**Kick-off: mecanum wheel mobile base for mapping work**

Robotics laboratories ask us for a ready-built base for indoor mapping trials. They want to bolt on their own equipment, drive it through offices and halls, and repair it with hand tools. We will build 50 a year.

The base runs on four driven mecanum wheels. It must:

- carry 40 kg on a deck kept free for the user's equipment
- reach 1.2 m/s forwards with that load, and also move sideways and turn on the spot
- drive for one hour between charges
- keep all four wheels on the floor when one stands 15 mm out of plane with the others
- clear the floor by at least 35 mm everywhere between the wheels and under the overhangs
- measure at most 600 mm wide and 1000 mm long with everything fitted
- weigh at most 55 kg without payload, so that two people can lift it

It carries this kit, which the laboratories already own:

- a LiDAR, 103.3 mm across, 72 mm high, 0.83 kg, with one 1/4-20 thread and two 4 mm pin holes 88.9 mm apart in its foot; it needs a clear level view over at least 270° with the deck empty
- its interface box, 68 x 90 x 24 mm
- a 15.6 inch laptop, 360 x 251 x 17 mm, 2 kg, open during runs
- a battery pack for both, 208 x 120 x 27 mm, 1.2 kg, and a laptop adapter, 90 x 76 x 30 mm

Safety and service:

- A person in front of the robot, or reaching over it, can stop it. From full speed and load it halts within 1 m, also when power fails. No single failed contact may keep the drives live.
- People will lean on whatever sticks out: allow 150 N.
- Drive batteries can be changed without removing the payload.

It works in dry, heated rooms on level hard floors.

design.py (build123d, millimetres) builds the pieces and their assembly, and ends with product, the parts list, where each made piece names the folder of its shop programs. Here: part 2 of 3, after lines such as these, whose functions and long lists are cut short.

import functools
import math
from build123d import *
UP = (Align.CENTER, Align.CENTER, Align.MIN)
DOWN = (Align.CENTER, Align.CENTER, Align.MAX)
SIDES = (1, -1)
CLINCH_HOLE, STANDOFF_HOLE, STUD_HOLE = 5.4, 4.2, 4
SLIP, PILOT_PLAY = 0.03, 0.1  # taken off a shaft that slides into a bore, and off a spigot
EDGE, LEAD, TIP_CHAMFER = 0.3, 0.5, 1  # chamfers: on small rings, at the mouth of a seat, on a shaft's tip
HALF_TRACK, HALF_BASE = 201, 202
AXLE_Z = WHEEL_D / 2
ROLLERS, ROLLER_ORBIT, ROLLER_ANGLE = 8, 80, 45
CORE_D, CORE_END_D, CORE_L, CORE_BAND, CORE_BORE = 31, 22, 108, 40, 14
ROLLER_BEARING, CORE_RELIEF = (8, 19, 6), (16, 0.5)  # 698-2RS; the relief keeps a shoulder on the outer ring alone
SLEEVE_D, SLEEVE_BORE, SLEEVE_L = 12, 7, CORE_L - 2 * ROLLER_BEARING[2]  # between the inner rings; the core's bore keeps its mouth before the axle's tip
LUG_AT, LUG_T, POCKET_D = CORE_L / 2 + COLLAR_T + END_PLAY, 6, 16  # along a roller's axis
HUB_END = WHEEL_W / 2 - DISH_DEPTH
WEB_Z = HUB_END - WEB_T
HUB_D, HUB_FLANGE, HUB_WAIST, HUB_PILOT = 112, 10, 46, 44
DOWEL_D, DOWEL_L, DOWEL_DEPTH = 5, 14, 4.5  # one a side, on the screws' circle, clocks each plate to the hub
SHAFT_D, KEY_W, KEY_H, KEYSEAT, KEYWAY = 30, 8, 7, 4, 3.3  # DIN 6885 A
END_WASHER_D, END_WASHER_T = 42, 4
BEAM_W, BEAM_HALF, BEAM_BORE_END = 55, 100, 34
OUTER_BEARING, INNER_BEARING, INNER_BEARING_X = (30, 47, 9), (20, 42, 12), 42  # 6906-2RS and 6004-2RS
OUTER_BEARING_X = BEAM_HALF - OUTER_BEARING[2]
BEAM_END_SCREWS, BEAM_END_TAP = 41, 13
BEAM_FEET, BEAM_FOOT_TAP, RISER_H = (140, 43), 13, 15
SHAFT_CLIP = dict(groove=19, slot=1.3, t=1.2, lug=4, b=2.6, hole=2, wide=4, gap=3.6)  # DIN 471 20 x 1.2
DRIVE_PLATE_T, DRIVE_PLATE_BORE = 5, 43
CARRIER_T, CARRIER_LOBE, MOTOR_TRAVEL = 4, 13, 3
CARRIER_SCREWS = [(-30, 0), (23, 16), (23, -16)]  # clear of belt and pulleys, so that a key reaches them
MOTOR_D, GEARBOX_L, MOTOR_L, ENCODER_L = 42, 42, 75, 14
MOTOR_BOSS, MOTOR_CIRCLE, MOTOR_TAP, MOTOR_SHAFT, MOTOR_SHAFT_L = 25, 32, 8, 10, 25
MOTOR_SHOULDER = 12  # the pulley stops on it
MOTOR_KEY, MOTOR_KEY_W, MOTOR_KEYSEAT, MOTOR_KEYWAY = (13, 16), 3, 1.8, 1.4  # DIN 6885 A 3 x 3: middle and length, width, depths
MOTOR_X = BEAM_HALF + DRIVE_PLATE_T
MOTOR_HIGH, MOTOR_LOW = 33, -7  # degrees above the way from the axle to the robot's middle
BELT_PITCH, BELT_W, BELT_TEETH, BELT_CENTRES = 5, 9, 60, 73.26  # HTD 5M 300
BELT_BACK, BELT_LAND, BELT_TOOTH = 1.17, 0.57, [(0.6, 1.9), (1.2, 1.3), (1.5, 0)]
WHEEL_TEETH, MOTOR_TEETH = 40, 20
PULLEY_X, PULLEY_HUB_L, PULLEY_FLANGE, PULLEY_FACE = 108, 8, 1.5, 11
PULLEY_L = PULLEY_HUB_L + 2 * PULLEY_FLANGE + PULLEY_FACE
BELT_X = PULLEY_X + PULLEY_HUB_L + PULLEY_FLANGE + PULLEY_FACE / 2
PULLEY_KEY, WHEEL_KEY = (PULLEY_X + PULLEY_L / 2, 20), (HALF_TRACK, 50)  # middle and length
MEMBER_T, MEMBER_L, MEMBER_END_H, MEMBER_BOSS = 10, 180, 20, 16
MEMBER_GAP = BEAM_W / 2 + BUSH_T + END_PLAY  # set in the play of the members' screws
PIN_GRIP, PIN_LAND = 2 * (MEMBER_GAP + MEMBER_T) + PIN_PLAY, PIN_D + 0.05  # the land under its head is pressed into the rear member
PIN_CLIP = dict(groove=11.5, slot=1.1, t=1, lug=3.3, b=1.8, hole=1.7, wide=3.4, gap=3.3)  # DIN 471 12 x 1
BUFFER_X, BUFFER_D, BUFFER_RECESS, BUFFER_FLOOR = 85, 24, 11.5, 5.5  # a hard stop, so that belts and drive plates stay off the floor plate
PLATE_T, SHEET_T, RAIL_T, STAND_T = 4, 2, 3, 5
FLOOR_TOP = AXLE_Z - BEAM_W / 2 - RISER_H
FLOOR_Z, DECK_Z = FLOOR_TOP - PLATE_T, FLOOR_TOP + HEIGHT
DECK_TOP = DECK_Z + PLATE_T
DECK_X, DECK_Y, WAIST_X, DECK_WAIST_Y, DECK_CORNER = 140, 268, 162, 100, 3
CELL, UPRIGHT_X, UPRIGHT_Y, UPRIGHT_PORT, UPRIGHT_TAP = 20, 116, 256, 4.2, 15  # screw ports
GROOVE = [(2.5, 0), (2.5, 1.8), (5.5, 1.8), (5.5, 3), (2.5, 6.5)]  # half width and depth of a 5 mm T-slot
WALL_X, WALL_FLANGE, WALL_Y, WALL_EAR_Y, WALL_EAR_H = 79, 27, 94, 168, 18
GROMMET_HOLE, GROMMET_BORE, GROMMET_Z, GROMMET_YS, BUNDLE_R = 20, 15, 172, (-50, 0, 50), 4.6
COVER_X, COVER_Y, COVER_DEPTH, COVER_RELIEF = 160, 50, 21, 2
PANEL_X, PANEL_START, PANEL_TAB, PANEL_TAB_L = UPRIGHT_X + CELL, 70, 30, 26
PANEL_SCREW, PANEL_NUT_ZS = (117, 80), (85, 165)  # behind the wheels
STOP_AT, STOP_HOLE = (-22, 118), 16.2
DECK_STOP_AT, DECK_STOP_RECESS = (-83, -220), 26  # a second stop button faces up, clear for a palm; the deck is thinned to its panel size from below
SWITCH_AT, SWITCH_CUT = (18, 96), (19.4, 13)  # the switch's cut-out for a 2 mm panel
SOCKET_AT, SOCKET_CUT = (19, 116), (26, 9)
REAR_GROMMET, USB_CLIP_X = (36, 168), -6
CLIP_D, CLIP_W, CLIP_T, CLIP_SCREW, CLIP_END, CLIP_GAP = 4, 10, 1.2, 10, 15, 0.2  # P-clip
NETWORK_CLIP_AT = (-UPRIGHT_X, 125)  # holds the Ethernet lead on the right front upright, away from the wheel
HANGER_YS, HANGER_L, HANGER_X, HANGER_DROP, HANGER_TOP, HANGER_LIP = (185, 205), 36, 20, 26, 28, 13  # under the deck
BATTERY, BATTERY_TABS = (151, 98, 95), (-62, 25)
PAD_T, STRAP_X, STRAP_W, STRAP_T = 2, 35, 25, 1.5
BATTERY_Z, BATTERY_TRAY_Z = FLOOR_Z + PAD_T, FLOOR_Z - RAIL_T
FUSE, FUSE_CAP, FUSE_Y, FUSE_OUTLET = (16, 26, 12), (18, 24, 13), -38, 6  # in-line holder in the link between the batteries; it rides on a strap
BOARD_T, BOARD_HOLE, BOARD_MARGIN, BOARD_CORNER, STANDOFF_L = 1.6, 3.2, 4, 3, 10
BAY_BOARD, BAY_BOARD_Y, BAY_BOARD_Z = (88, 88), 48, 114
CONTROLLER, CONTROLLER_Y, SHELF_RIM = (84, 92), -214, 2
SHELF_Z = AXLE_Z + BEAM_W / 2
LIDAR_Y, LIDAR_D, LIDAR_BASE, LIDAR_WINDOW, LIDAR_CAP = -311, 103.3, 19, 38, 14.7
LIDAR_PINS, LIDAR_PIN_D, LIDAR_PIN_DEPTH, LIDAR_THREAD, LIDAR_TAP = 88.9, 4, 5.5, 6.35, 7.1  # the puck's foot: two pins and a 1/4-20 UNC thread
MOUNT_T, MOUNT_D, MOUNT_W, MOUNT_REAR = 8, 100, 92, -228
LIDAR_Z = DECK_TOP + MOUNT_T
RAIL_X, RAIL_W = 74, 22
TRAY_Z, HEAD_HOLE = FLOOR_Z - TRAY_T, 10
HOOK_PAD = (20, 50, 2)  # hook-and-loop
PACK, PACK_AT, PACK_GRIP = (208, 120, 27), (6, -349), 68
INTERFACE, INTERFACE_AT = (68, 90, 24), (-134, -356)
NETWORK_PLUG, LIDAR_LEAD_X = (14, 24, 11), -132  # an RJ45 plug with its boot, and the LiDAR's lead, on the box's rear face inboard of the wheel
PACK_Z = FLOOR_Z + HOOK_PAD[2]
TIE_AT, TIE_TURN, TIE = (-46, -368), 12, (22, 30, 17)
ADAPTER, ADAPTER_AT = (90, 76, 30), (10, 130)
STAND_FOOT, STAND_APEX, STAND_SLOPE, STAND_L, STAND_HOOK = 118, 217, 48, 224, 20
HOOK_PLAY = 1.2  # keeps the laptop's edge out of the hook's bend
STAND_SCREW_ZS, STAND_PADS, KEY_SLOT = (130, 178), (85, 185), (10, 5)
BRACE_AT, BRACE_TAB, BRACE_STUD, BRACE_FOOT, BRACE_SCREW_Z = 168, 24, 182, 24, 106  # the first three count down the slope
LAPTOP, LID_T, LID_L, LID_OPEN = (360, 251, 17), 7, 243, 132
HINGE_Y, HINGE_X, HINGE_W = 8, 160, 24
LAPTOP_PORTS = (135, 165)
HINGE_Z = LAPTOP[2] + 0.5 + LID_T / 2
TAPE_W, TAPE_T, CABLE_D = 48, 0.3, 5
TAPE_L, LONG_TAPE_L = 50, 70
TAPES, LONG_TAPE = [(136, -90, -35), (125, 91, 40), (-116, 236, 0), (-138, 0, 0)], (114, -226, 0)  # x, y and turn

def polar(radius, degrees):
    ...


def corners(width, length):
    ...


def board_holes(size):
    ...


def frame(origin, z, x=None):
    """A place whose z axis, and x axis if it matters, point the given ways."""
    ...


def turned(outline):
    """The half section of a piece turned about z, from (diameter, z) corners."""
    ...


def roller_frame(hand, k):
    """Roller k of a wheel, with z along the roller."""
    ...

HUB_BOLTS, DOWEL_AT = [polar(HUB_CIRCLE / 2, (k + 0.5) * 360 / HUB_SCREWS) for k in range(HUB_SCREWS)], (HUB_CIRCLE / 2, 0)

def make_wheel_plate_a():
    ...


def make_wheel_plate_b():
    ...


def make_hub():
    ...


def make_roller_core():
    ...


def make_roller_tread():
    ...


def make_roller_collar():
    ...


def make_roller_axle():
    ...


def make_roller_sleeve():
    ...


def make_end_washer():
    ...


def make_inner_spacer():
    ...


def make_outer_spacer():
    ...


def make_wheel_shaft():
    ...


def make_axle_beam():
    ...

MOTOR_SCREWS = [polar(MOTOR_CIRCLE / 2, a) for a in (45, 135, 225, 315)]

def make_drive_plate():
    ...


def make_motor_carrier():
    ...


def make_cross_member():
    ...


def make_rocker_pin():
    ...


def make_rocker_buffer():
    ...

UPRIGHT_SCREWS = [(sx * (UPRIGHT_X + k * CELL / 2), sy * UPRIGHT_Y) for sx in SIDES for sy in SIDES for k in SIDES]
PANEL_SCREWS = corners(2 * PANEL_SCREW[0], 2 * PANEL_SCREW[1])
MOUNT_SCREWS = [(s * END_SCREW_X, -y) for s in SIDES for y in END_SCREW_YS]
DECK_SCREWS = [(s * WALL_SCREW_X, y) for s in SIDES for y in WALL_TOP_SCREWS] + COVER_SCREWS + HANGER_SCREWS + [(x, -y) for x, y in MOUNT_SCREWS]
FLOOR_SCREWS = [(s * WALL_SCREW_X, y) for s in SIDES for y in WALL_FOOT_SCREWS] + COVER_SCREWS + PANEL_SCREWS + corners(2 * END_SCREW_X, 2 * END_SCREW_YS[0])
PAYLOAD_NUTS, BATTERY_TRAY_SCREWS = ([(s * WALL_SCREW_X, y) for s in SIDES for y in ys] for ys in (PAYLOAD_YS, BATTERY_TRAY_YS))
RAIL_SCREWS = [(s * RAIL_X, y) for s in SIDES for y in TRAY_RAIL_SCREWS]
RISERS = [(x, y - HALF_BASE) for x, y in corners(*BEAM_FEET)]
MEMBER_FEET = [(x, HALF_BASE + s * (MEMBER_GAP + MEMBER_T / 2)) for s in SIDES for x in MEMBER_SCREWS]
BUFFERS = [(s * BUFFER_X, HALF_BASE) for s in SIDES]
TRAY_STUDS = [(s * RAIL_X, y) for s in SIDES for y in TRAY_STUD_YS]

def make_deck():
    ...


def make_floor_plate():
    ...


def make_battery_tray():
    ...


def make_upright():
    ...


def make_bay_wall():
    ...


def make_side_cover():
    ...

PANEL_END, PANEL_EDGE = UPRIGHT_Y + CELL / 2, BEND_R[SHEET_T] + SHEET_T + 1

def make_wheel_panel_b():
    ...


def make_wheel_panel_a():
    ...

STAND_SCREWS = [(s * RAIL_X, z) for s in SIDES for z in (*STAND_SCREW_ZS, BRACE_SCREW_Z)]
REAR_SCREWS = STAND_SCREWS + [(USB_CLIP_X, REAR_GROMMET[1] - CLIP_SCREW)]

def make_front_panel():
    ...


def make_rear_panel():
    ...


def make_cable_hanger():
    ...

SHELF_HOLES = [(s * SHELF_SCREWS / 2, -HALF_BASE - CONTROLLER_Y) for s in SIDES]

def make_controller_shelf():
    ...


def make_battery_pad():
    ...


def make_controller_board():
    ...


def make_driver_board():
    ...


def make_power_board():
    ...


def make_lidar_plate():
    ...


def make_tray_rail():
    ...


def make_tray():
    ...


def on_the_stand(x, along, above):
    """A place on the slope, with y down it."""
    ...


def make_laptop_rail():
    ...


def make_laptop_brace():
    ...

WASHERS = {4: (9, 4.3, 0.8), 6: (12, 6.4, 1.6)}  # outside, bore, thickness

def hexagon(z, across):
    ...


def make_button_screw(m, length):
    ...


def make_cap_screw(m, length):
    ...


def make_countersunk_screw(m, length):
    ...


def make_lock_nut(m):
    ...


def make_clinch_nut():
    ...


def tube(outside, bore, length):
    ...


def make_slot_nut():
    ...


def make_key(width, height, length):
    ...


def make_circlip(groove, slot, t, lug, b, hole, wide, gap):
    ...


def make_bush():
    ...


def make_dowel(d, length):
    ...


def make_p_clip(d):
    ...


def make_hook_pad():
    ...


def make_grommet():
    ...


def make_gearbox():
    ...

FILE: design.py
MOTOR_TAIL = GEARBOX_L + MOTOR_L + ENCODER_L


def make_motor():
    with BuildPart() as motor:
        with Locations((0, 0, -GEARBOX_L)):
            Cylinder(MOTOR_D / 2, MOTOR_L, align=DOWN)
        fillet(motor.edges().group_by(Axis.Z)[0], 1.2)
        with Locations((0, 0, -MOTOR_TAIL)):
            Cylinder(MOTOR_D / 2 - 2, ENCODER_L, align=UP)  # encoder under its cap
            with GridLocations(0, 14, 1, 2):
                Box(13, 7, 5, align=DOWN)  # sockets of motor and encoder
    return motor.part


def make_motor_shaft():
    with BuildPart() as shaft:
        with Locations((0, 0, MOTOR_SHAFT_L)):
            Cylinder(MOTOR_SHAFT / 2, MOTOR_SHAFT_L + MOTOR_TAP, align=DOWN)
        chamfer(shaft.edges().group_by(Axis.Z)[-1], LEAD)
        with Locations((0, 0, PULLEY_X - MOTOR_X)):
            Cylinder(MOTOR_SHOULDER / 2, PULLEY_X - MOTOR_X + MOTOR_TAP, align=DOWN)
        with BuildSketch(Plane.YZ.offset(MOTOR_SHAFT / 2 - MOTOR_KEYSEAT)):
            with Locations((0, MOTOR_KEY[0])):
                SlotOverall(MOTOR_KEY[1], MOTOR_KEY_W, rotation=90)
        extrude(amount=MOTOR_KEYSEAT, mode=Mode.SUBTRACT)
    return shaft.part


def pitch_radius(teeth):
    return teeth * BELT_PITCH / (2 * math.pi)


def timing_pulley(teeth, hub, bore, flanged):
    tip = pitch_radius(teeth) - BELT_LAND
    with BuildPart() as pulley:
        with BuildSketch(Plane.XY.offset(PULLEY_HUB_L)):
            Circle(tip)
            with PolarLocations(tip, teeth):
                SlotOverall(4.4, 3.2, mode=Mode.SUBTRACT)
        extrude(amount=PULLEY_L - PULLEY_HUB_L)
        if flanged:
            with Locations((0, 0, PULLEY_HUB_L), (0, 0, PULLEY_L - PULLEY_FLANGE)):
                Cylinder(round(tip + 2.5), PULLEY_FLANGE, align=UP)
        Cylinder(hub / 2, PULLEY_HUB_L, align=UP)
        Hole(bore / 2)
        chamfer([e for e in pulley.edges().filter_by(GeomType.CIRCLE) if abs(e.radius - bore / 2) < 0.01], LEAD)
    return pulley.part


def make_wheel_pulley():
    with BuildPart() as pulley:
        add(timing_pulley(WHEEL_TEETH, 42, SHAFT_D, flanged=False))  # the motor's pulley guides the belt, which slides on and off this one
        Box(SHAFT_D / 2 + KEYWAY, KEY_W, PULLEY_L, align=(Align.MIN, Align.CENTER, Align.MIN), mode=Mode.SUBTRACT)
    return pulley.part


MOTOR_PULLEY_HUB, SET_SCREW_L = 22, 5  # the set screw bears on the key


def make_motor_pulley():
    with BuildPart() as pulley:
        add(timing_pulley(MOTOR_TEETH, MOTOR_PULLEY_HUB, MOTOR_SHAFT, flanged=True))
        Box(MOTOR_SHAFT / 2 + MOTOR_KEYWAY, MOTOR_KEY_W, PULLEY_L, align=(Align.MIN, Align.CENTER, Align.MIN), mode=Mode.SUBTRACT)
        with Locations(frame((0, 0, PULLEY_HUB_L / 2), (1, 0, 0))):
            Cylinder(4 / 2, MOTOR_PULLEY_HUB, align=UP, mode=Mode.SUBTRACT)
    return pulley.part


def make_set_screw():
    with BuildPart() as screw:
        Cylinder(4 / 2, SET_SCREW_L, align=DOWN)
        extrude(hexagon(0, 2), -2.3, mode=Mode.SUBTRACT)
    return screw.part


def make_belt():
    big, small = pitch_radius(WHEEL_TEETH), pitch_radius(MOTOR_TEETH)
    lean = math.asin((big - small) / BELT_CENTRES)
    wrap, run = big * (math.pi / 2 + lean), BELT_CENTRES * math.cos(lean)

    def at(s, h):
        """s along the pitch line from the far side of the wheel pulley, h outside it."""
        side, s = math.copysign(1, s), abs(s)
        if s < wrap:
            return -(big + h) * math.cos(s / big), side * (big + h) * math.sin(s / big)
        if s < wrap + run:
            return (big + h) * math.sin(lean) + (s - wrap) * math.cos(lean), side * ((big + h) * math.cos(lean) - (s - wrap) * math.sin(lean))
        turn = math.pi / 2 - lean - (s - wrap - run) / small
        return BELT_CENTRES + (small + h) * math.cos(turn), side * (small + h) * math.sin(turn)

    tooth = [(-u, depth) for u, depth in BELT_TOOTH[::-1]] + BELT_TOOTH
    a, b, c, d = (at(s, BELT_BACK) for s in (-wrap, wrap, wrap + run, -wrap - run))
    with BuildPart() as belt:
        with BuildSketch():
            with BuildLine():
                ThreePointArc(a, at(0, BELT_BACK), b)
                Line(b, c)
                ThreePointArc(c, (BELT_CENTRES + small + BELT_BACK, 0), d)
                Line(d, a)
            make_face()
            Polygon(*[at(k * BELT_PITCH + u, -BELT_LAND - depth) for k in range(-BELT_TEETH // 2, BELT_TEETH // 2) for u, depth in tooth][::-1], align=None, mode=Mode.SUBTRACT)
        extrude(amount=BELT_W / 2, both=True)
    return belt.part


# ---------------------------------------------------------------- bought: electrics

def make_battery():
    with BuildPart() as battery:
        Box(*BATTERY, align=UP)
        fillet(battery.edges().filter_by(Axis.Z), 3)
        with Locations(*[(BATTERY_TABS[0], s * BATTERY_TABS[1], BATTERY[2]) for s in SIDES]):
            Box(10, 12, 2, align=UP)
            Box(0.8, 6.3, 8, align=UP)  # 6.3 mm push-on tabs
    return battery.part


def make_battery_strap():
    inside = (2 * BATTERY[1], BATTERY[2] + PAD_T + RAIL_T)
    with BuildPart() as strap:
        with BuildSketch(Plane.YZ):
            with Locations((0, inside[1] / 2)):
                RectangleRounded(inside[0] + 2 * STRAP_T, inside[1] + 2 * STRAP_T, STRAP_T)
                Rectangle(*inside, mode=Mode.SUBTRACT)
        extrude(amount=STRAP_W / 2, both=True)
        with Locations((0, 0, inside[1] + STRAP_T)):
            Box(STRAP_W + 6, 20, 4, align=UP)  # cam buckle
    return strap.part


def make_battery_fuse():
    with BuildPart() as holder:
        Box(*FUSE, align=UP)
        fillet(holder.edges().filter_by(Axis.Z), 0.8)
        with Locations(((FUSE[0] + FUSE_CAP[0]) / 2, 0)):
            Box(*FUSE_CAP, align=UP)  # the cap over the blade fuse
        fillet(holder.edges().filter_by(Axis.Z).group_by(Axis.X)[-1], 3)
        with Locations(Location((0, 0, FUSE[2] / 2), (90, 0, 0))):
            Cylinder(3.5, FUSE[1] + 2 * FUSE_OUTLET)  # the leads' sleeves
    return holder.part


def make_stop_body():
    with BuildPart() as body:
        revolve(turned([(0, -9.5), (16, -9.5), (16, 0), (20, 0), (20, 4), (18, 5), (13.4, 5), (13.4, 0), (0, 0)]), Axis.Z)
    return body.part


def make_stop_head():
    with BuildPart() as head:
        with Locations((0, 0, 13)):
            Cylinder(15, 14, align=UP)
        fillet(head.edges().group_by(Axis.Z)[-1], 7)
        with Locations((0, 0, 4)):
            Cylinder(6.6, 10, align=UP)
    return head.part


def make_stop_nut():
    with BuildPart() as nut:
        with Locations((0, 0, -SHEET_T)):
            Cylinder(10, 4, align=DOWN)
            with PolarLocations(10, 12):
                Cylinder(1, 4, align=DOWN, mode=Mode.SUBTRACT)
        Hole(8)
    return nut.part


def make_stop_contacts():
    with BuildPart() as contacts:
        with Locations((0, 0, -9.5)):
            Box(20, 20, 6, align=DOWN)
            Box(17.3, 17.8, 18.5, align=DOWN)
        with Locations(*[(x, y, -28) for x, y in corners(8.8, 13.3)]):
            Box(2.8, 0.5, 6, align=DOWN)  # solder tabs
    return contacts.part


def snap_housing(cut, depth):
    """A housing that snaps into a cut-out of the front panel."""
    end = cut[0] / 2 - 0.15
    with BuildPart() as housing:
        Box(cut[0] + 2, cut[1] + 2, 2, align=UP)
        fillet(housing.edges().filter_by(Axis.Z), 1)
        Box(2 * end, cut[1] - 0.3, depth, align=DOWN)
        with BuildSketch(Plane.XZ):
            Polygon((end, -SHEET_T), (end, -8), (end + 0.6, -SHEET_T), align=None)
            mirror(about=Plane.YZ)
        extrude(amount=0.22 * cut[1], both=True)
    return housing.part


def make_main_switch():
    with BuildPart() as switch:
        add(snap_housing(SWITCH_CUT, 12.5))
        with BuildSketch(Plane.XZ):
            Polygon((-8, 2), (8, 2), (8, 2.4), (0, 2.6), (-8, 5.2), align=None)
        extrude(amount=5, both=True)
        with Locations((0, 0, -12.5), (7, 0, -12.5)):
            Box(0.8, 4.8, 7.5, align=DOWN)
    return switch.part


def make_charge_socket():
    with BuildPart() as socket:
        add(snap_housing(SOCKET_CUT, 16))
        with Locations((0, 0, 2)):
            Box(SOCKET_CUT[0] - 2, SOCKET_CUT[1] - 1, 5, align=UP)
        with Locations((-5.5, 0, 7)):
            Box(6, 6, 12, align=DOWN, mode=Mode.SUBTRACT)  # one square and one round way key the plug
        with Locations((5.5, 0, 7)):
            Cylinder(3, 12, align=DOWN, mode=Mode.SUBTRACT)
    return socket.part


LIDAR_OUTLET = (LIDAR_D / 2 + 10, 9)  # the cable's gland: reach and height
LIDAR_SPINDLE, LIDAR_MOTOR = 12, 30


def make_lidar_base():
    with BuildPart() as base:
        Cylinder(LIDAR_D / 2, LIDAR_BASE, align=UP)
        fillet(base.edges().group_by(Axis.Z)[0], 1.5)
        with Locations(frame((0, 0, LIDAR_OUTLET[1]), (0, 1, 0))):
            Cylinder(5.5, LIDAR_OUTLET[0], align=UP)
        Cylinder(LIDAR_THREAD / 2, LIDAR_TAP, align=UP, mode=Mode.SUBTRACT)
        with GridLocations(LIDAR_PINS, 0, 2, 1):
            Cylinder(LIDAR_PIN_D / 2 + 0.05, LIDAR_PIN_DEPTH, align=UP, mode=Mode.SUBTRACT)
        with Locations((0, 0, LIDAR_BASE)):
            Cylinder(LIDAR_SPINDLE / 2, LIDAR_WINDOW, align=UP)
    return base.part


def make_lidar_head():
    with BuildPart() as head:
        Cylinder(44, LIDAR_WINDOW - 0.2, align=UP)
        Hole(LIDAR_MOTOR / 2)
        with Locations((0, -44, LIDAR_WINDOW / 2)):
            Box(90, 20, 30, mode=Mode.SUBTRACT)
        with Locations(*[frame((s * 13, -34, LIDAR_WINDOW / 2), (0, -1, 0)) for s in SIDES]):
            Cylinder(11, 3, align=UP)  # lenses of the lasers and of the receivers
    return head.part


def make_lidar_cap():
    with BuildPart() as cap:
        Cylinder(LIDAR_D / 2, LIDAR_CAP, align=UP)
        fillet(cap.edges().group_by(Axis.Z)[-1], 2)
    return cap.part


def make_battery_pack():
    length, depth, height = PACK
    seam = length / 2 - PACK_GRIP
    with BuildPart() as pack:
        Box(*PACK, align=UP)
        fillet(pack.edges().filter_by(Axis.X), 9)
        fillet(pack.faces().sort_by(Axis.X)[0].edges() + pack.faces().sort_by(Axis.X)[-1].edges(), 3)
        with BuildSketch(Plane.YZ.offset(seam)):  # seam of the ribbed end cap
            with Locations((0, height / 2)):
                Rectangle(depth + 2, height + 2)
                RectangleRounded(depth - 1, height - 1, 8.5, mode=Mode.SUBTRACT)
        extrude(amount=0.8, mode=Mode.SUBTRACT)
        with BuildSketch(Plane.XY.offset(height)):
            with Locations((seam + PACK_GRIP / 2, 0)):
                with Locations(Rot(0, 0, 35)):
                    with GridLocations(6, 0, 19, 1):
                        Rectangle(1.5, 2 * depth)
                Rectangle(PACK_GRIP - 10, depth - 20, mode=Mode.INTERSECT)
        extrude(amount=-0.5, mode=Mode.SUBTRACT)
    return pack.part


def make_interface_box():
    with BuildPart() as box:
        Box(*INTERFACE, align=UP)
        fillet(box.edges().filter_by(Axis.Z), 3)
        chamfer(box.edges().group_by(Axis.Z)[-1], 1)
        with Locations((-8, -INTERFACE[1] / 2, INTERFACE[2] / 2)):
            Box(14, 20, 12, mode=Mode.SUBTRACT)  # socket for a time receiver
        with Locations(frame((16, -INTERFACE[1] / 2, INTERFACE[2] / 2), (0, -1, 0))):
            Cylinder(5, 10, align=UP)  # supply plug
        with Locations((NETWORK_CLIP_AT[0] - INTERFACE_AT[0], INTERFACE[1] / 2, INTERFACE[2] / 2)):
            Box(*NETWORK_PLUG, align=(Align.CENTER, Align.MIN, Align.CENTER))
        with Locations(frame((LIDAR_LEAD_X - INTERFACE_AT[0], INTERFACE[1] / 2, INTERFACE[2] / 2), (0, 1, 0))):
            Cylinder(5, 4, align=UP)  # sleeve of the LiDAR's lead
    return box.part


def make_laptop_adapter():
    with BuildPart() as box:
        Box(*ADAPTER, align=UP)
        fillet(box.edges().filter_by(Axis.Z), 5)
        chamfer(box.edges().group_by(Axis.Z)[-1], 1.5)
        with Locations(*[frame((s * ADAPTER[0] / 2, -12, ADAPTER[2] / 2), (s, 0, 0)) for s in SIDES]):
            Cone(6, 4, 10, align=UP)  # cable sleeves
    return box.part


def make_laptop_base():
    width, depth, height = LAPTOP
    with BuildPart() as base:
        Box(*LAPTOP, align=(Align.CENTER, Align.MIN, Align.MIN))
        fillet(base.edges().filter_by(Axis.Z), 6)
        fillet(base.edges().group_by(Axis.Z)[0], 3)
        with Locations(*[(s * HINGE_X, HINGE_Y, height) for s in SIDES]):
            Box(HINGE_W, 9, HINGE_Z - height, align=UP)
        with Locations(*[Location((s * HINGE_X, HINGE_Y, HINGE_Z), (0, 90, 0)) for s in SIDES]):
            Cylinder(4.5, HINGE_W)
            Cylinder(2, HINGE_W + 12)
        with Locations(*[(s * 115, 0, height / 2 + 1) for s in SIDES]):
            with GridLocations(16, 0, 5, 1):
                Box(12, 8, 6, mode=Mode.SUBTRACT)  # exhaust vents
        with Locations(*[(x, 0, height / 2 + 1) for x in (-22, 0, 22)]):
            Box(13, 8, 5, mode=Mode.SUBTRACT)  # ports
        with Locations(*[(s * width / 2, y, height / 2) for s in SIDES for y in LAPTOP_PORTS]):
            Box(10, 13, 6, mode=Mode.SUBTRACT)
        with BuildSketch(Plane.XY.offset(height)):  # keyboard and touch pad
            with Locations((0, 90)):
                RectangleRounded(330, 112, 3)
                with GridLocations(18, 18, 18, 6):
                    Rectangle(15, 15, mode=Mode.SUBTRACT)
            with Locations((0, 195)):
                RectangleRounded(115, 70, 3)
        extrude(amount=-1, mode=Mode.SUBTRACT)
    return base.part


def make_laptop_lid():
    with BuildPart() as lid:
        Box(LAPTOP[0], LID_L, LID_T, align=(Align.CENTER, Align.MIN, Align.CENTER))
        fillet(lid.edges().filter_by(Axis.Z).group_by(Axis.Y)[-1], 5)
        Cylinder(LID_T / 2, LAPTOP[0], rotation=(0, 90, 0))
        with Locations(*[Location((s * HINGE_X, 0, 0), (0, 90, 0)) for s in SIDES]):
            Box(16, 16, HINGE_W + 0.2, mode=Mode.SUBTRACT)
            Cylinder(2.03, HINGE_W + 13, mode=Mode.SUBTRACT)
        with Locations((0, LID_L / 2 + 14, -LID_T / 2)):
            Box(345, 195, 1, mode=Mode.SUBTRACT)  # screen
    return lid.part


def make_tape(length):
    under = [(-TAPE_W / 2, 0), (-8, 0), (-2, CABLE_D + 0.2), (2, CABLE_D + 0.2), (8, 0), (TAPE_W / 2, 0)]
    with BuildPart() as tape:
        with BuildSketch(Plane.XZ):
            Polygon(*under, *[(x, z + TAPE_T) for x, z in under[::-1]], align=None)
        extrude(amount=length / 2, both=True)
    return tape.part


def make_bundle_tie():
    length, width, height = TIE
    with BuildPart() as tie:
        with BuildSketch(Plane.YZ):
            with Locations((0, height / 2)):
                RectangleRounded(width, height, 6)
                RectangleRounded(width - 2, height - 2, 5, mode=Mode.SUBTRACT)
        extrude(amount=length / 2, both=True)
    return tie.part


# ---------------------------------------------------------------- places

# Each drive: side, end, the motor's place on its plate, and the belt teeth by which its wheel stands turned from there
DRIVES = {"front left": (1, -1, MOTOR_HIGH, 1), "rear right": (-1, 1, MOTOR_HIGH, -1), "front right": (-1, -1, MOTOR_LOW, 3), "rear left": (1, 1, MOTOR_LOW, -2)}
HANDS = [-side * end for side, end, _, _ in DRIVES.values()]


def drive_frame(side, end, motor, teeth=0):
    """On an axle, in the robot's middle plane: z points out to the wheel, and x to the motor or that many teeth on."""
    way = (motor if end < 0 else 180 - motor) + teeth * 360 / WHEEL_TEETH
    return frame((0, end * HALF_BASE, AXLE_Z), (side, 0, 0), (0, *polar(1, way)))


FLIP = Rot(180, 0, 0)
SHAFTS = [drive_frame(*drive) for drive in DRIVES.values()]
BELTS = [drive_frame(*drive[:3]) for drive in DRIVES.values()]
MOTORS = [at * Pos(BELT_CENTRES, 0, MOTOR_X) for at in BELTS]
MOTOR_PULLEYS = [at * Pos(0, 0, PULLEY_X - MOTOR_X) for at in MOTORS]
CARRIER_SEATS = [at * Pos(u, v, CARRIER_T) for at in MOTORS for u, v in CARRIER_SCREWS]
WHEELS = [at * Pos(0, 0, HALF_TRACK) for at in SHAFTS]
WHEEL_FACES = [at * turn for at in WHEELS for turn in (Rot(), FLIP)]
ROLLER_PLACES = [at * roller_frame(hand, k) for at, hand in zip(WHEELS, HANDS) for k in range(ROLLERS)]
ROLLER_ENDS = [at * turn for at in ROLLER_PLACES for turn in (Rot(), FLIP)]
DRIVE_PLATES = [frame((side * (BEAM_HALF + DRIVE_PLATE_T / 2), end * HALF_BASE, AXLE_Z), (-end, 0, 0), (0, -end, 0)) * Pos(0, 0, -DRIVE_PLATE_T / 2) for side, end, _, _ in DRIVES.values()]
HALF_TURN = [Rot(), Rot(0, 0, 180)]
BAY_BOARDS = [turn * frame((WALL_X + STANDOFF_L, y, BAY_BOARD_Z), (1, 0, 0), (0, 1, 0)) for turn, y in zip(HALF_TURN + HALF_TURN[1:], (-BAY_BOARD_Y, -BAY_BOARD_Y, BAY_BOARD_Y))]
LEFT_DRIVER, RIGHT_DRIVER, POWER_BOARD = BAY_BOARDS
CONTROLLER_AT = Pos(0, CONTROLLER_Y, SHELF_Z + STANDOFF_L)
BOARD_SCREWS = [at * Pos(x, y) for at in BAY_BOARDS for x, y in board_holes(BAY_BOARD)] + [CONTROLLER_AT * Pos(x, y) for x, y in board_holes(CONTROLLER)]
STOP, SWITCH, SOCKET = (frame((x, -DECK_Y, z), (0, -1, 0), (1, 0, 0)) for x, z in (STOP_AT, SWITCH_AT, SOCKET_AT))
STOPS = [STOP, Pos(*DECK_STOP_AT, DECK_TOP)]
FUSE_PLACE = Pos(STRAP_X, FUSE_Y, BATTERY_Z + BATTERY[2] + STRAP_T + HOOK_PAD[2])
LIDAR = Pos(0, LIDAR_Y, LIDAR_Z)
LAPTOP_AT = on_the_stand(0, STAND_L - STAND_T / 2 - HOOK_PLAY - LAPTOP[1], STAND_T / 2 + HOOK_PAD[2])
LID_AT = LAPTOP_AT * Pos(0, HINGE_Y, HINGE_Z) * Rot(LID_OPEN, 0, 0)
ADAPTER_PLACE = frame((COVER_X + HOOK_PAD[2], *ADAPTER_AT), (1, 0, 0), (0, 1, 0))
PACK_PLACE, INTERFACE_PLACE = (Pos(*at, PACK_Z) for at in (PACK_AT, INTERFACE_AT))
# What is held by hook-and-loop pads: its place, what it is held to, and the pads' places under it
PADDED = [("Battery pack-1", PACK_PLACE, ["Tray-1"], corners(110, 52)), ("Interface box-1", INTERFACE_PLACE, ["Tray-1"], [(s * 18, 0) for s in SIDES]),
          ("Laptop adapter-1", ADAPTER_PLACE, ["Side cover-1"], [(s * 22, 0) for s in SIDES]),
          ("Laptop base-1", on_the_stand(0, 0, STAND_T / 2 + HOOK_PAD[2]), ["Laptop rail-1", "Laptop rail-2"], [(s * RAIL_X, along) for along in STAND_PADS for s in SIDES]),
          ("Battery fuse-1", FUSE_PLACE, ["Battery strap-1"], [(0, 0)])]
BRACE_STUDS = [on_the_stand(s * RAIL_X, BRACE_STUD, STAND_T / 2) * FLIP for s in SIDES]
USB_CLIP = frame((USB_CLIP_X, DECK_Y, REAR_GROMMET[1]), (0, 1, 0), (0, 0, -1))
NETWORK_CLIP = frame((NETWORK_CLIP_AT[0], -PANEL_END, NETWORK_CLIP_AT[1]), (0, -1, 0), (1, 0, 0))
CLIPS = [USB_CLIP, NETWORK_CLIP]
TIE_PLACE = Location((*TIE_AT, PACK_Z + PACK[2]), (0, 0, TIE_TURN))
TAPE_PLACES = [Location((x, y, DECK_TOP), (0, 0, turn)) for x, y, turn in TAPES + [LONG_TAPE]]
PANEL_NUTS = [frame((sx * PANEL_X, sy * UPRIGHT_Y, z), (sx, 0, 0), (0, 0, 1)) for sx in SIDES for sy in SIDES for z in PANEL_NUT_ZS]
PIN_AT = frame((0, HALF_BASE + MEMBER_GAP + MEMBER_T, AXLE_Z), (0, 1, 0), (1, 0, 0))


def from_above(places, z):
    return [Pos(x, y, z) for x, y in places]


def from_below(places, z):
    return [Pos(x, y, z) * FLIP for x, y in places]


CLINCH_NUTS = (from_below(DECK_SCREWS + MOUNT_SCREWS + PANEL_SCREWS, DECK_Z - SHEET_T) + from_above(FLOOR_SCREWS, FLOOR_TOP + SHEET_T)
               + from_below(RAIL_SCREWS, TRAY_Z - RAIL_T) + [frame((x, DECK_Y - SHEET_T, z), (0, -1, 0)) for x, z in REAR_SCREWS]
               + from_below(PAYLOAD_NUTS, DECK_Z - SHEET_T) + from_above(BATTERY_TRAY_SCREWS, FLOOR_TOP + SHEET_T))


# ---------------------------------------------------------------- harness

def point(at, x=0, y=0, z=0):
    return tuple((at * Pos(x, y, z)).position)


def plug(at, place, rise, dx=0):
    """From a socket on a board, straight out."""
    return [point(at, place[0] + dx, place[1], z) for z in (BOARD_T, rise)]


def through_wall(side, y, dy=0, dz=0):
    """Outward through the grommet at y."""
    return [(side * (WALL_X + dx), y + dy, GROMMET_Z + dz) for dx in (-7, 9)]


def in_bundle(k):
    """Outward through the right front grommet, as the kth of six leads round a seventh."""
    return through_wall(-1, GROMMET_YS[0], *polar(BUNDLE_R, 90 + 60 * k))


def motor_lead(n, socket):
    """Out of the tail of motor n; socket -1 is the motor's, 1 the encoder's."""
    body = "rocker" if list(DRIVES.values())[n - 1][1] > 0 else "chassis"
    return [(body, point(MOTORS[n - 1], 0, 7 * socket, -MOTOR_TAIL - out)) for out in (5, 12)]


def battery_tab(y):
    return BATTERY_TABS[0], y, BATTERY_Z + BATTERY[2] + 7


def fuse_lead(end):
    return [point(FUSE_PLACE, 0, end * (FUSE[1] / 2 + FUSE_OUTLET + out), FUSE[2] / 2) for out in (-1, 4)]


def box_lead(x, reach):
    """Rearward out of a plug or sleeve on the interface box."""
    return [(x, INTERFACE_AT[1] + INTERFACE[1] / 2 + reach + out, PACK_Z + INTERFACE[2] / 2) for out in (-2, 1)]


def under_tape(k, length=TAPE_L):
    """Rearward under tape k."""
    return [point(TAPE_PLACES[k], 0, along * length, CABLE_D / 2 + 0.1) for along in (-0.5, -0.4, 0.4, 0.5)]


def through_tie(y, z):
    """Through the bundle's tie, towards the left."""
    return [point(TIE_PLACE, s * TIE[0] / 2, y, z) for s in (-1, 1)]


def cable(d, points, finish="black rubber"):
    points = [p if isinstance(p[0], str) else ("chassis", p) for p in points]
    spots = [Vector(p) for _, p in points]
    legs = [(b - a) / (b - a).length ** 2 for a, b in zip(spots, spots[1:])]
    ways = [(a + b).normalized() for a, b in zip(legs[:1] + legs, legs + legs[-1:])]
    return {"d": d, "finish": finish, "through": [[body, [round(v, 1) for v in p], [round(v, 2) for v in way]] for (body, p), way in zip(points, ways)]}


def copies(name, *numbers):
    return [f"{name}-{n}" for n in numbers]


def share(name, n, count):
    """The copies that belong to the nth of several like things, which have so many each."""
    return copies(name, *range((n - 1) * count + 1, n * count + 1))


def way(at, x=0, y=0, z=1):
    return [round(v, 4) for v in (at * Pos(x, y, z)).position - at.position]


def put(what, come_from=None, travel=None):
    what = [what] if isinstance(what, str) else what
    return {"put": what, "from": come_from, "travel": travel} if come_from else {"put": what}


if __name__ == "__main__":
    plate_a, plate_b, hub, core, tread, collar, axle = make_wheel_plate_a(), make_wheel_plate_b(), make_hub(), make_roller_core(), make_roller_tread(), make_roller_collar(), make_roller_axle()
    shaft, beam, drive_plate, member, upright, wall, cover = make_wheel_shaft(), make_axle_beam(), make_drive_plate(), make_cross_member(), make_upright(), make_bay_wall(), make_side_cover()
    panel_a, panel_b, hanger, tray_rail, laptop_rail, driver = make_wheel_panel_a(), make_wheel_panel_b(), make_cable_hanger(), make_tray_rail(), make_laptop_rail(), make_driver_board()
    sleeve, end_washer, inner_spacer, outer_spacer = make_roller_sleeve(), make_end_washer(), make_inner_spacer(), make_outer_spacer()

    gearbox, motor, motor_shaft, motor_pulley, wheel_pulley, belt, set_screw = make_gearbox(), make_motor(), make_motor_shaft(), make_motor_pulley(), make_wheel_pulley(), make_belt(), make_set_screw()
    axle_nut, tray_nut, clinch_nut, slot_nut, shaft_clip = make_lock_nut(6), make_lock_nut(4), make_clinch_nut(), make_slot_nut(), make_circlip(**SHAFT_CLIP)
    pulley_key, wheel_key, sunk_m5, sunk_m4 = make_key(KEY_W, KEY_H, PULLEY_KEY[1]), make_key(KEY_W, KEY_H, WHEEL_KEY[1]), make_countersunk_screw(5, 16), make_countersunk_screw(4, 10)
    bush, buffer, grommet, battery, strap, tape = make_bush(), make_rocker_buffer(), make_grommet(), make_battery(), make_battery_strap(), make_tape(TAPE_L)
    carrier_plate, brace, motor_key, hook_pad = make_motor_carrier(), make_laptop_brace(), make_key(MOTOR_KEY_W, MOTOR_KEY_W, MOTOR_KEY[1]), make_hook_pad()
    dowel, stop_body, stop_head, stop_nut, stop_contacts = make_dowel(DOWEL_D, DOWEL_L), make_stop_body(), make_stop_head(), make_stop_nut(), make_stop_contacts()
    roller_bearings = [at * Pos(0, 0, CORE_L / 2 - ROLLER_BEARING[2]) for at in ROLLER_ENDS]
    key_seat, motor_key_seat = SHAFT_D / 2 - KEYSEAT, MOTOR_SHAFT / 2 - MOTOR_KEYSEAT

    assembly = Compound(children=[
        Pos(0, 0, FLOOR_Z) * make_floor_plate(),  # Floor plate-1
        Pos(0, 0, DECK_Z) * make_deck(),  # Deck-1
        *[Pos(x, y, FLOOR_TOP) * upright for x, y in corners(2 * UPRIGHT_X, 2 * UPRIGHT_Y)],  # Upright
        *[turn * wall for turn in HALF_TURN],  # Bay wall
        *[turn * cover for turn in HALF_TURN],  # Side cover
        *[turn * panel_a for turn in HALF_TURN],  # Wheel panel A
        *[turn * panel_b for turn in HALF_TURN],  # Wheel panel B
        Pos() * make_front_panel(),  # Front panel-1
        Pos() * make_rear_panel(),  # Rear panel-1
        *[Pos(0, s * sum(HANGER_YS) / 2, DECK_Z) * hanger for s in SIDES],  # Cable hanger
        *[at * clinch_nut for at in CLINCH_NUTS],  # Clinch nut
        *[at * make_button_screw(4, 10) for at in from_above(DECK_SCREWS, DECK_TOP)],  # Deck screw
        *[at * sunk_m5 for at in from_above(UPRIGHT_SCREWS, DECK_TOP)],  # Corner screw
        *[at * sunk_m4 for at in from_above(PANEL_SCREWS, DECK_TOP)],  # Flush screw
        *[at * make_button_screw(4, 10) for at in from_below(FLOOR_SCREWS, FLOOR_Z)],  # Floor screw
        *[at * make_button_screw(5, 16) for at in from_below(UPRIGHT_SCREWS + MEMBER_FEET, FLOOR_Z)],  # Frame screw
        *[at * Pos(0, 0, -GROOVE[1][1]) * slot_nut for at in PANEL_NUTS],  # Slot nut
        NETWORK_CLIP * Location((CLIP_SCREW, 0, -GROOVE[1][1]), (0, 0, 90)) * slot_nut,  # Slot nut-9
        *[at * Pos(0, 0, SHEET_T) * make_button_screw(4, 8) for at in PANEL_NUTS],  # Panel screw

        *[Pos(0, end * HALF_BASE, AXLE_Z) * beam for end in (-1, 1)],  # Axle beam
        *[at * tube(12, 6.4, RISER_H) for at in from_above(RISERS, FLOOR_TOP)],  # Riser
        *[at * make_button_screw(6, 30) for at in from_below(RISERS, FLOOR_Z)],  # Beam screw
        *[frame((0, HALF_BASE + y, FLOOR_TOP), (0, -1, 0), (1, 0, 0)) * member for y in (-MEMBER_GAP, MEMBER_GAP + MEMBER_T)],  # Cross member
        *[frame((0, HALF_BASE + s * BEAM_W / 2, AXLE_Z), (0, s, 0)) * bush for s in SIDES],  # Rocker bush
        PIN_AT * make_rocker_pin(),  # Rocker pin-1
        PIN_AT * Pos(0, 0, -PIN_GRIP - PIN_CLIP["t"]) * make_circlip(**PIN_CLIP),  # Pin circlip-1
        *[at * buffer for at in from_above(BUFFERS, FLOOR_TOP)],  # Rocker buffer
        *[at * make_button_screw(6, 20) for at in from_above(BUFFERS, FLOOR_TOP + BUFFER_FLOOR)],  # Buffer screw
        *[at * axle_nut for at in from_below(BUFFERS, FLOOR_Z)],  # Buffer nut
        *[at * shaft for at in SHAFTS],  # Wheel shaft
        *[at * Pos(0, 0, OUTER_BEARING_X) * tube(35.5, OUTER_BEARING[0], OUTER_BEARING[2]) for at in SHAFTS],  # Outer bearing inner ring
        *[at * Pos(0, 0, OUTER_BEARING_X) * tube(OUTER_BEARING[1], 36, OUTER_BEARING[2]) for at in SHAFTS],  # Outer bearing outer ring
        *[at * Pos(0, 0, INNER_BEARING_X) * tube(27, INNER_BEARING[0], INNER_BEARING[2]) for at in SHAFTS],  # Inner bearing inner ring
        *[at * Pos(0, 0, INNER_BEARING_X) * tube(INNER_BEARING[1], 27.6, INNER_BEARING[2]) for at in SHAFTS],  # Inner bearing outer ring
        *[at * Pos(0, 0, INNER_BEARING_X - SHAFT_CLIP["t"]) * shaft_clip for at in SHAFTS],  # Shaft circlip
        *[at * drive_plate for at in DRIVE_PLATES],  # Drive plate
        *[frame((side * (BEAM_HALF + DRIVE_PLATE_T), end * HALF_BASE + y, AXLE_Z + z), (side, 0, 0)) * make_cap_screw(5, 16)
          for side, end, _, _ in DRIVES.values() for y, z in corners(BEAM_END_SCREWS, BEAM_END_SCREWS)],  # Plate screw
        *[at * gearbox for at in MOTORS],  # Gearbox
        *[at * motor for at in MOTORS],  # Motor
        *[at * motor_shaft for at in MOTORS],  # Motor shaft
        *[at * carrier_plate for at in MOTORS],  # Motor carrier
        *[at * Pos(x, y, CARRIER_T) * make_button_screw(4, 10) for at in MOTORS for x, y in MOTOR_SCREWS],  # Motor screw
        *[at * tube(*WASHERS[4]) for at in CARRIER_SEATS],  # Carrier washer
        *[at * Pos(0, 0, WASHERS[4][2]) * make_cap_screw(4, 10) for at in CARRIER_SEATS],  # Carrier screw
        *[at * frame((motor_key_seat, 0, MOTOR_KEY[0]), (1, 0, 0), (0, 0, 1)) * motor_key for at in MOTORS],  # Motor key
        *[at * motor_pulley for at in MOTOR_PULLEYS],  # Motor pulley
        *[at * frame((motor_key_seat + MOTOR_KEY_W + SET_SCREW_L, 0, PULLEY_HUB_L / 2), (1, 0, 0)) * set_screw for at in MOTOR_PULLEYS],  # Set screw
        *[at * Pos(0, 0, BELT_X) * belt for at in BELTS],  # Belt
        *[at * Pos(0, 0, BEAM_HALF) * inner_spacer for at in SHAFTS],  # Inner spacer
        *[at * frame((key_seat, 0, PULLEY_KEY[0]), (1, 0, 0), (0, 0, 1)) * pulley_key for at in SHAFTS],  # Pulley key
        *[at * Pos(0, 0, PULLEY_X) * wheel_pulley for at in SHAFTS],  # Wheel pulley
        *[at * Pos(0, 0, PULLEY_X + PULLEY_L) * outer_spacer for at in SHAFTS],  # Outer spacer
        *[at * frame((key_seat, 0, WHEEL_KEY[0]), (1, 0, 0), (0, 0, 1)) * wheel_key for at in SHAFTS],  # Wheel key

        *[at * hub for at in WHEELS],  # Hub
        *[at * plate_a for at in WHEEL_FACES[:4]],  # Wheel plate A
        *[at * plate_b for at in WHEEL_FACES[4:]],  # Wheel plate B
        *[at * Pos(*DOWEL_AT, WEB_Z - HUB_FLANGE) * dowel for at in WHEEL_FACES],  # Hub dowel
        *[at * Pos(x, y, HUB_END) * make_cap_screw(5, 16) for at in WHEEL_FACES for x, y in HUB_BOLTS],  # Hub screw
        *[at * Pos(0, 0, HUB_END) * end_washer for at in WHEELS],  # End washer
        *[at * Pos(0, 0, HUB_END + END_WASHER_T) * make_button_screw(8, 20) for at in WHEELS],  # Wheel screw
        *[at * core for at in ROLLER_PLACES],  # Roller core
        *[at * tread for at in ROLLER_PLACES],  # Roller tread
        *[at * tube(ROLLER_BEARING[1], 12, ROLLER_BEARING[2]) for at in roller_bearings],  # Roller bearing outer ring
        *[at * tube(11.5, ROLLER_BEARING[0], ROLLER_BEARING[2]) for at in roller_bearings],  # Roller bearing inner ring
        *[at * Pos(0, 0, -SLEEVE_L / 2) * sleeve for at in ROLLER_PLACES],  # Roller sleeve
        *[at * Pos(0, 0, CORE_L / 2) * collar for at in ROLLER_ENDS],  # Roller collar
        *[at * axle for at in ROLLER_PLACES],  # Roller axle
        *[at * Pos(0, 0, LUG_AT + LUG_T) * axle_nut for at in ROLLER_ENDS],  # Axle nut

        Pos(0, 0, BATTERY_TRAY_Z) * make_battery_tray(),  # Battery tray-1
        *[at * make_button_screw(4, 12) for at in from_below(BATTERY_TRAY_SCREWS, BATTERY_TRAY_Z)],  # Battery tray screw
        Pos(0, 0, FLOOR_Z) * make_battery_pad(),  # Battery pad-1
        *[Pos(0, s * BATTERY[1] / 2, BATTERY_Z) * battery for s in SIDES],  # Battery
        *[Pos(s * STRAP_X, 0, BATTERY_TRAY_Z) * strap for s in SIDES],  # Battery strap
        FUSE_PLACE * make_battery_fuse(),  # Battery fuse-1
        *[at * driver for at in (LEFT_DRIVER, RIGHT_DRIVER)],  # Driver board
        POWER_BOARD * make_power_board(),  # Power board-1
        Pos(0, CONTROLLER_Y, SHELF_Z) * make_controller_shelf(),  # Controller shelf-1
        *[Pos(x, y + CONTROLLER_Y, SHELF_Z + SHEET_T) * make_button_screw(4, 10) for x, y in SHELF_HOLES],  # Shelf screw
        CONTROLLER_AT * make_controller_board(),  # Controller board-1
        *[at * Pos(0, 0, -STANDOFF_L) * tube(STANDOFF_HOLE, 3, STANDOFF_L) for at in BOARD_SCREWS],  # Standoff
        *[at * Pos(0, 0, BOARD_T) * make_button_screw(3, 6) for at in BOARD_SCREWS],  # Board screw
        *[turn * frame((WALL_X + SHEET_T, y, GROMMET_Z), (1, 0, 0)) * grommet for turn in HALF_TURN for y in GROMMET_YS],  # Grommet
        frame((REAR_GROMMET[0], DECK_Y, REAR_GROMMET[1]), (0, 1, 0)) * grommet,  # Grommet-7
        USB_CLIP * make_p_clip(CLIP_D),  # Cable clip-1
        NETWORK_CLIP * make_p_clip(CABLE_D),  # Network clip-1
        *[at * Pos(CLIP_SCREW, 0, 2 * CLIP_T + CLIP_GAP) * make_button_screw(4, 8) for at in CLIPS],  # Clip screw
        *[at * stop_body for at in STOPS],  # Stop button body
        *[at * stop_head for at in STOPS],  # Stop button head
        *[at * stop_nut for at in STOPS],  # Stop button nut
        *[at * stop_contacts for at in STOPS],  # Stop button contacts
        SWITCH * make_main_switch(),  # Main switch-1
        SOCKET * make_charge_socket(),  # Charge socket-1

        Pos(0, LIDAR_Y, DECK_TOP) * make_lidar_plate(),  # LiDAR plate-1
        *[at * make_button_screw(4, 20) for at in from_above(MOUNT_SCREWS, LIDAR_Z)],  # Mount screw
        *[LIDAR * Pos(s * LIDAR_PINS / 2, 0, 1 - MOUNT_T) * tube(LIDAR_PIN_D, 0, 12) for s in SIDES],  # LiDAR pin
        LIDAR * Pos(0, 0, -MOUNT_T) * FLIP * tube(*WASHERS[6]),  # LiDAR washer-1
        LIDAR * Pos(0, 0, -MOUNT_T - WASHERS[6][2]) * FLIP * make_button_screw(LIDAR_THREAD, 16),  # LiDAR screw-1
        LIDAR * make_lidar_base(),  # LiDAR base-1
        LIDAR * Pos(0, 0, LIDAR_BASE + 0.1) * tube(LIDAR_MOTOR, LIDAR_SPINDLE + 2 * SLIP, LIDAR_WINDOW - 0.2),  # LiDAR rotor-1
        LIDAR * Pos(0, 0, LIDAR_BASE + 0.1) * make_lidar_head(),  # LiDAR head-1
        LIDAR * Pos(0, 0, LIDAR_BASE) * tube(LIDAR_D - 2, LIDAR_D - 7, LIDAR_WINDOW),  # LiDAR window-1
        LIDAR * Pos(0, 0, LIDAR_BASE + LIDAR_WINDOW) * make_lidar_cap(),  # LiDAR cap-1
        *[Pos(s * RAIL_X, 0, TRAY_Z) * tray_rail for s in SIDES],  # Tray rail
        *[at * make_button_screw(4, 20) for at in from_above(RAIL_SCREWS, FLOOR_TOP)],  # Rail screw
        Pos(0, 0, TRAY_Z) * make_tray(),  # Tray-1
        *[at * tube(STUD_HOLE, 0, 18) for at in from_below(TRAY_STUDS, FLOOR_Z)],  # Tray stud
        *[at * tray_nut for at in from_below(TRAY_STUDS, TRAY_Z - RAIL_T)],  # Tray nut
        *[at * Pos(x, y, -HOOK_PAD[2]) * hook_pad for _, at, _, pads in PADDED for x, y in pads],  # Hook pad
        PACK_PLACE * make_battery_pack(),  # Battery pack-1
        INTERFACE_PLACE * make_interface_box(),  # Interface box-1
        TIE_PLACE * make_bundle_tie(),  # Bundle tie-1
        ADAPTER_PLACE * make_laptop_adapter(),  # Laptop adapter-1
        *[Pos(s * RAIL_X, 0, 0) * laptop_rail for s in SIDES],  # Laptop rail
        *[Pos(s * RAIL_X, 0, 0) * brace for s in SIDES],  # Laptop brace
        *[at * tube(STUD_HOLE, 0, 18) for at in BRACE_STUDS],  # Brace stud
        *[at * Pos(0, 0, 2 * STAND_T) * tray_nut for at in BRACE_STUDS],  # Brace nut
        *[frame((x, DECK_Y + STAND_T, z), (0, 1, 0)) * make_button_screw(4, 10) for x, z in STAND_SCREWS],  # Stand screw
        LAPTOP_AT * make_laptop_base(),  # Laptop base-1
        LID_AT * make_laptop_lid(),  # Laptop lid-1
        *[at * tape for at in TAPE_PLACES[:-1]],  # Cable tape
        TAPE_PLACES[-1] * make_tape(LONG_TAPE_L),  # Long cable tape-1
    ])

    def made(folder, material, finish, **more):
        return {"folder": folder, "material": material, "finish": finish, **more}

    def unit(name, material, finish, grams, **more):
        return {"bought": name, "material": material, "finish": finish, "grams": grams, **more}

    def thread(male, d, pitch, start, end):
        return {"male": male, "d": d, "pitch": pitch, "from": list(start), "to": list(end)}

    BAR, SHEET, BRIGHT = "aluminium 6061-T6", "aluminium 5052-H32", "aluminium"
    GEARMOTOR = "planetary gear motor 42 mm, 24 V, 55 W, 19:1, 230 rpm, 1.85 N m, 3 A, keyed shaft for 250 N of side load, with encoder"
    STOP_BUTTON = "emergency stop button 16 mm, 30 mm head, twist release, 2 NC"
    PUCK = "LiDAR, 16 beams, 100 m, 12 V 8 W, with its spinning motor"
    NOTEBOOK = "laptop 15.6 inch, 19.5 V, with torque hinges"
    MOTOR_PULLEY = "timing pulley HTD 5M, 20 teeth, 9 mm belt, bore 10, keyway"
    pieces = {
        "Floor plate": made("floor_plate", SHEET, BRIGHT),
        "Deck": made("deck", SHEET, BRIGHT),
        "Upright": made("upright", "aluminium 6063-T6", BRIGHT),
        "Bay wall": made("bay_wall", SHEET, BRIGHT),
        "Side cover": made("side_cover", SHEET, BRIGHT),
        "Wheel panel A": made("wheel_panel_a", SHEET, BRIGHT),
        "Wheel panel B": made("wheel_panel_b", SHEET, BRIGHT),
        "Front panel": made("front_panel", SHEET, BRIGHT),
        "Rear panel": made("rear_panel", SHEET, BRIGHT),
        "Cable hanger": made("cable_hanger", SHEET, BRIGHT),
        "Axle beam": made("axle_beam", BAR, BRIGHT),
        "Cross member": made("cross_member", BAR, BRIGHT),
        "Rocker pin": made("rocker_pin", "stainless steel 303", "stainless steel"),
        "Rocker buffer": made("rocker_buffer", "acetal (POM)", "black plastic"),
        "Wheel shaft": made("wheel_shaft", "steel C45", "blackened steel"),
        "Drive plate": made("drive_plate", SHEET, BRIGHT),
        "Motor carrier": made("motor_carrier", SHEET, BRIGHT),
        "Inner spacer": made("inner_spacer", BAR, BRIGHT),
        "Outer spacer": made("outer_spacer", BAR, BRIGHT),
        "Hub": made("hub", BAR, BRIGHT),
        "Wheel plate A": made("wheel_plate_a", BAR, BRIGHT),
        "Wheel plate B": made("wheel_plate_b", BAR, BRIGHT),
        "End washer": made("end_washer", "stainless steel 303", "stainless steel"),
        "Roller core": made("roller_core", BAR, BRIGHT),
        "Roller tread": made("roller_tread", "TPU", "#dcd200 plastic"),
        "Roller collar": made("roller_collar", "stainless steel 303", "stainless steel"),
        "Roller sleeve": made("roller_sleeve", BAR, BRIGHT),
        "Roller axle": made("roller_axle", "stainless steel 303", "stainless steel"),
        "Battery tray": made("battery_tray", SHEET, BRIGHT),
        "Battery pad": made("battery_pad", "rubber EPDM", "black rubber"),
        "Driver board": made("driver_board", "FR4", "green"),
        "Power board": made("power_board", "FR4", "green"),
        "Controller board": made("controller_board", "FR4", "green"),
        "Controller shelf": made("controller_shelf", SHEET, BRIGHT),
        "LiDAR plate": made("lidar_plate", BAR, BRIGHT),
        "Tray rail": made("tray_rail", SHEET, BRIGHT),
        "Tray": made("tray", SHEET, "black paint"),
        "Laptop rail": made("laptop_rail", SHEET, BRIGHT),
        "Laptop brace": made("laptop_brace", SHEET, BRIGHT),
        **{name: {"bought": size, "finish": "stainless steel"} for name, size in {
            "Clinch nut": "CLINCH M4", "Deck screw": "ISO7380 M4x10", "Corner screw": "ISO10642 M5x16", "Flush screw": "ISO10642 M4x10", "Floor screw": "ISO7380 M4x10",
            "Frame screw": "ISO7380 M5x16", "Panel screw": "ISO7380 M4x8", "Beam screw": "ISO7380 M6x30", "Buffer nut": "ISO7040 M6", "Plate screw": "ISO4762 M5x16",
            "Motor screw": "ISO7380 M4x10", "Set screw": "ISO4026 M4x5", "Wheel screw": "ISO7380 M8x20", "Axle nut": "ISO7040 M6", "Shelf screw": "ISO7380 M4x10",
            "Standoff": "STANDOFF M3x10", "Board screw": "ISO7380 M3x6", "Mount screw": "ISO7380 M4x20", "LiDAR pin": "ISO2338 4x12", "Rail screw": "ISO7380 M4x20",
            "Tray stud": "STUD M4x18", "Tray nut": "ISO10511 M4", "Stand screw": "ISO7380 M4x10", "Brace stud": "STUD M4x18", "Brace nut": "ISO10511 M4",
            "Carrier screw": "ISO4762 M4x10", "Carrier washer": "ISO7089 M4", "LiDAR washer": "ISO7089 M6", "Clip screw": "ISO7380 M4x8",
            "Buffer screw": "ISO7380 M6x20", "Hub dowel": "ISO2338 5x14", "Battery tray screw": "ISO7380 M4x12",
            "Roller bearing inner ring": "BEARING 698", "Roller bearing outer ring": "BEARING 698", "Inner bearing inner ring": "BEARING 6004", "Inner bearing outer ring": "BEARING 6004"}.items()},
        "Hub screw": {"bought": "ISO4762 M5x16", "finish": "black steel"},
        "Outer bearing inner ring": unit("ball bearing 6906-2RS, 30 x 47 x 9", "bearing steel", "steel", 18),
        "Outer bearing outer ring": unit("ball bearing 6906-2RS, 30 x 47 x 9", "bearing steel", "steel", 32),
        "Slot nut": unit("T-slot nut for profile, slot 5, M4, drop-in with ball, steel", "mild steel", "zinc steel", 2.4, threads=[thread(False, 4, 0.7, (0, 0, 0.8), (0, 0, -3.7))]),
        "Riser": unit("aluminium round spacer M6 x 15, plain, outside 12", "aluminium", BRIGHT, 3.3),
        "Rocker bush": unit("flanged plain bush 12 x 14 x 15, flange 20, plastic", "filled pa6 with solid lubricant", "dark grey plastic", 1.1),
        "Pin circlip": unit("shaft circlip DIN 471 12 x 1, groove 11.5 x 1.1", "spring steel", "blackened spring steel", 0.5, flexible=True),
        "Shaft circlip": unit("shaft circlip DIN 471 20 x 1.2, groove 19 x 1.3", "spring steel", "blackened spring steel", 1.3, flexible=True),
        "Gearbox": unit(GEARMOTOR, "steel and zinc", "steel", 300, threads=[thread(False, 4, 0.7, (x, y, 0), (x, y, -MOTOR_TAP)) for x, y in MOTOR_SCREWS]),
        "Motor": unit(GEARMOTOR, "zinc steel", "grey zinc steel", 400),
        "Motor shaft": unit(GEARMOTOR, "steel C45", "steel", 22),
        "Motor pulley": unit(MOTOR_PULLEY, "aluminium 6061", BRIGHT, 30, threads=[thread(False, 4, 0.7, (MOTOR_SHAFT / 2 + MOTOR_KEYWAY, 0, PULLEY_HUB_L / 2), (MOTOR_PULLEY_HUB / 2, 0, PULLEY_HUB_L / 2))]),
        "Wheel pulley": unit("timing pulley HTD 5M, 40 teeth, 9 mm belt, without flanges, bore 30, keyway", "aluminium 6061", BRIGHT, 100),
        "Belt": unit("timing belt round-tooth 5 mm, 9 wide, endless, 300 long, 60 teeth", "rubber", "black rubber", 9, flexible=True),
        "Motor key": unit("parallel key DIN6885 A 3 x 3 x 16, steel C45", "steel C45", "bright steel", 1.1),
        "Pulley key": unit("parallel key DIN6885 A 8 x 7 x 20, steel C45", "steel C45", "bright steel", 8),
        "Wheel key": unit("parallel key DIN6885 A 8 x 7 x 50, steel C45", "steel C45", "bright steel", 21),
        "Battery": unit("sealed lead battery 12 V 12 Ah, 151 x 98 x 95", "ABS", "dark grey plastic", 3600),
        "Battery strap": unit("webbing strap 25 mm with cam buckle", "fabric", "black fabric", 35, flexible=True),
        "Battery fuse": unit("in-line blade fuse holder with cap and 4 mm2 leads, fuse 25 A 32 V", "pa66", "black plastic", 20),
        "Grommet": unit("rubber grommet for a 20 mm hole, 20 x 15, 2 mm panel", "rubber", "black rubber", 2, flexible=True),
        "Cable clip": unit("nylon P-clip 4 mm, 10 wide, M4, black", "pa6", "black plastic", 0.55, flexible=True),
        "Network clip": unit("nylon P-clip 5 mm, 10 wide, M4, black", "pa6", "black plastic", 0.6, flexible=True),
        "Hook pad": unit("self-adhesive hook-and-loop pad, 20 x 50, both halves", "fabric", "black fabric", 1),
        "Stop button body": unit(STOP_BUTTON, "pa6", "black plastic", 5, threads=[thread(True, 16, 1, (0, 0, -9.5), (0, 0, -0.5))]),
        "Stop button head": unit(STOP_BUTTON, "pa6", "red plastic", 6),
        "Stop button nut": unit(STOP_BUTTON, "pa6", "grey plastic", 1.5, threads=[thread(False, 16, 1, (0, 0, -5.9), (0, 0, -SHEET_T))]),
        "Stop button contacts": unit(STOP_BUTTON, "pa6", "grey plastic", 5),
        "Main switch": unit("rectangular rocker switch 21 x 15, cut-out 19.2 x 13, 1-pole, 10 A", "pa66", "black plastic", 4),
        "Charge socket": unit("keyed snap-in panel connector, 2 ways, 10 A, for a 24 V lead charger", "pa66", "white plastic", 6),
        "LiDAR screw": unit("button head screw 1/4-20 UNC x 5/8", "stainless steel", "stainless steel", 5, threads=[thread(True, LIDAR_THREAD, 1.27, (0, 0, 0), (0, 0, -16))]),
        "LiDAR base": unit(PUCK, "aluminium", "#c4c6c4 paint", 330, threads=[thread(False, LIDAR_THREAD, 1.27, (0, 0, 0), (0, 0, LIDAR_TAP))]),
        "LiDAR rotor": unit(PUCK, "steel", "steel", 90),
        "LiDAR head": unit(PUCK, "aluminium", "black paint", 250),
        "LiDAR window": unit(PUCK, "PC", "#0c2a40 plastic", 40),
        "LiDAR cap": unit(PUCK, "aluminium", "#c4c6c4 paint", 120),
        "Battery pack": unit("lithium battery pack 150 Wh, 12 V and 20 V outputs, with protection circuit and thermistor", "ABS", "#38393d plastic", 1200),
        "Interface box": unit("LiDAR interface box, 12 V, Ethernet, fused 3 A", "ABS", "#202022 plastic", 130),
        "Laptop adapter": unit("DC laptop adapter, 20 V in, 19.5 V 120 W out", "ABS", "#18181a plastic", 330),
        "Laptop base": unit(NOTEBOOK, "magnesium", "#1c1c1e paint", 1450),
        "Laptop lid": unit(NOTEBOOK, "magnesium", "#38322f paint", 550),
        "Bundle tie": unit("hook-and-loop cable tie, 22 mm", "fabric", "black fabric", 2),
        "Cable tape": unit("cloth adhesive tape, 50 mm", "fabric", "#62b87c plastic", 0.5),
        "Long cable tape": unit("cloth adhesive tape, 70 mm", "fabric", "#62b87c plastic", 0.7),
    }

    ABOVE, BELOW, FORE, AFT = [0, 0, 1], [0, 0, -1], [0, -1, 0], [0, 1, 0]
    HAND = 150  # newtons of a hand that leans on what stands out
    bodies, joins, joints, couples, drives = {"chassis": [], "rocker": ["Axle beam-2", *copies("Rocker bush", 1, 2)]}, [], [], [], []
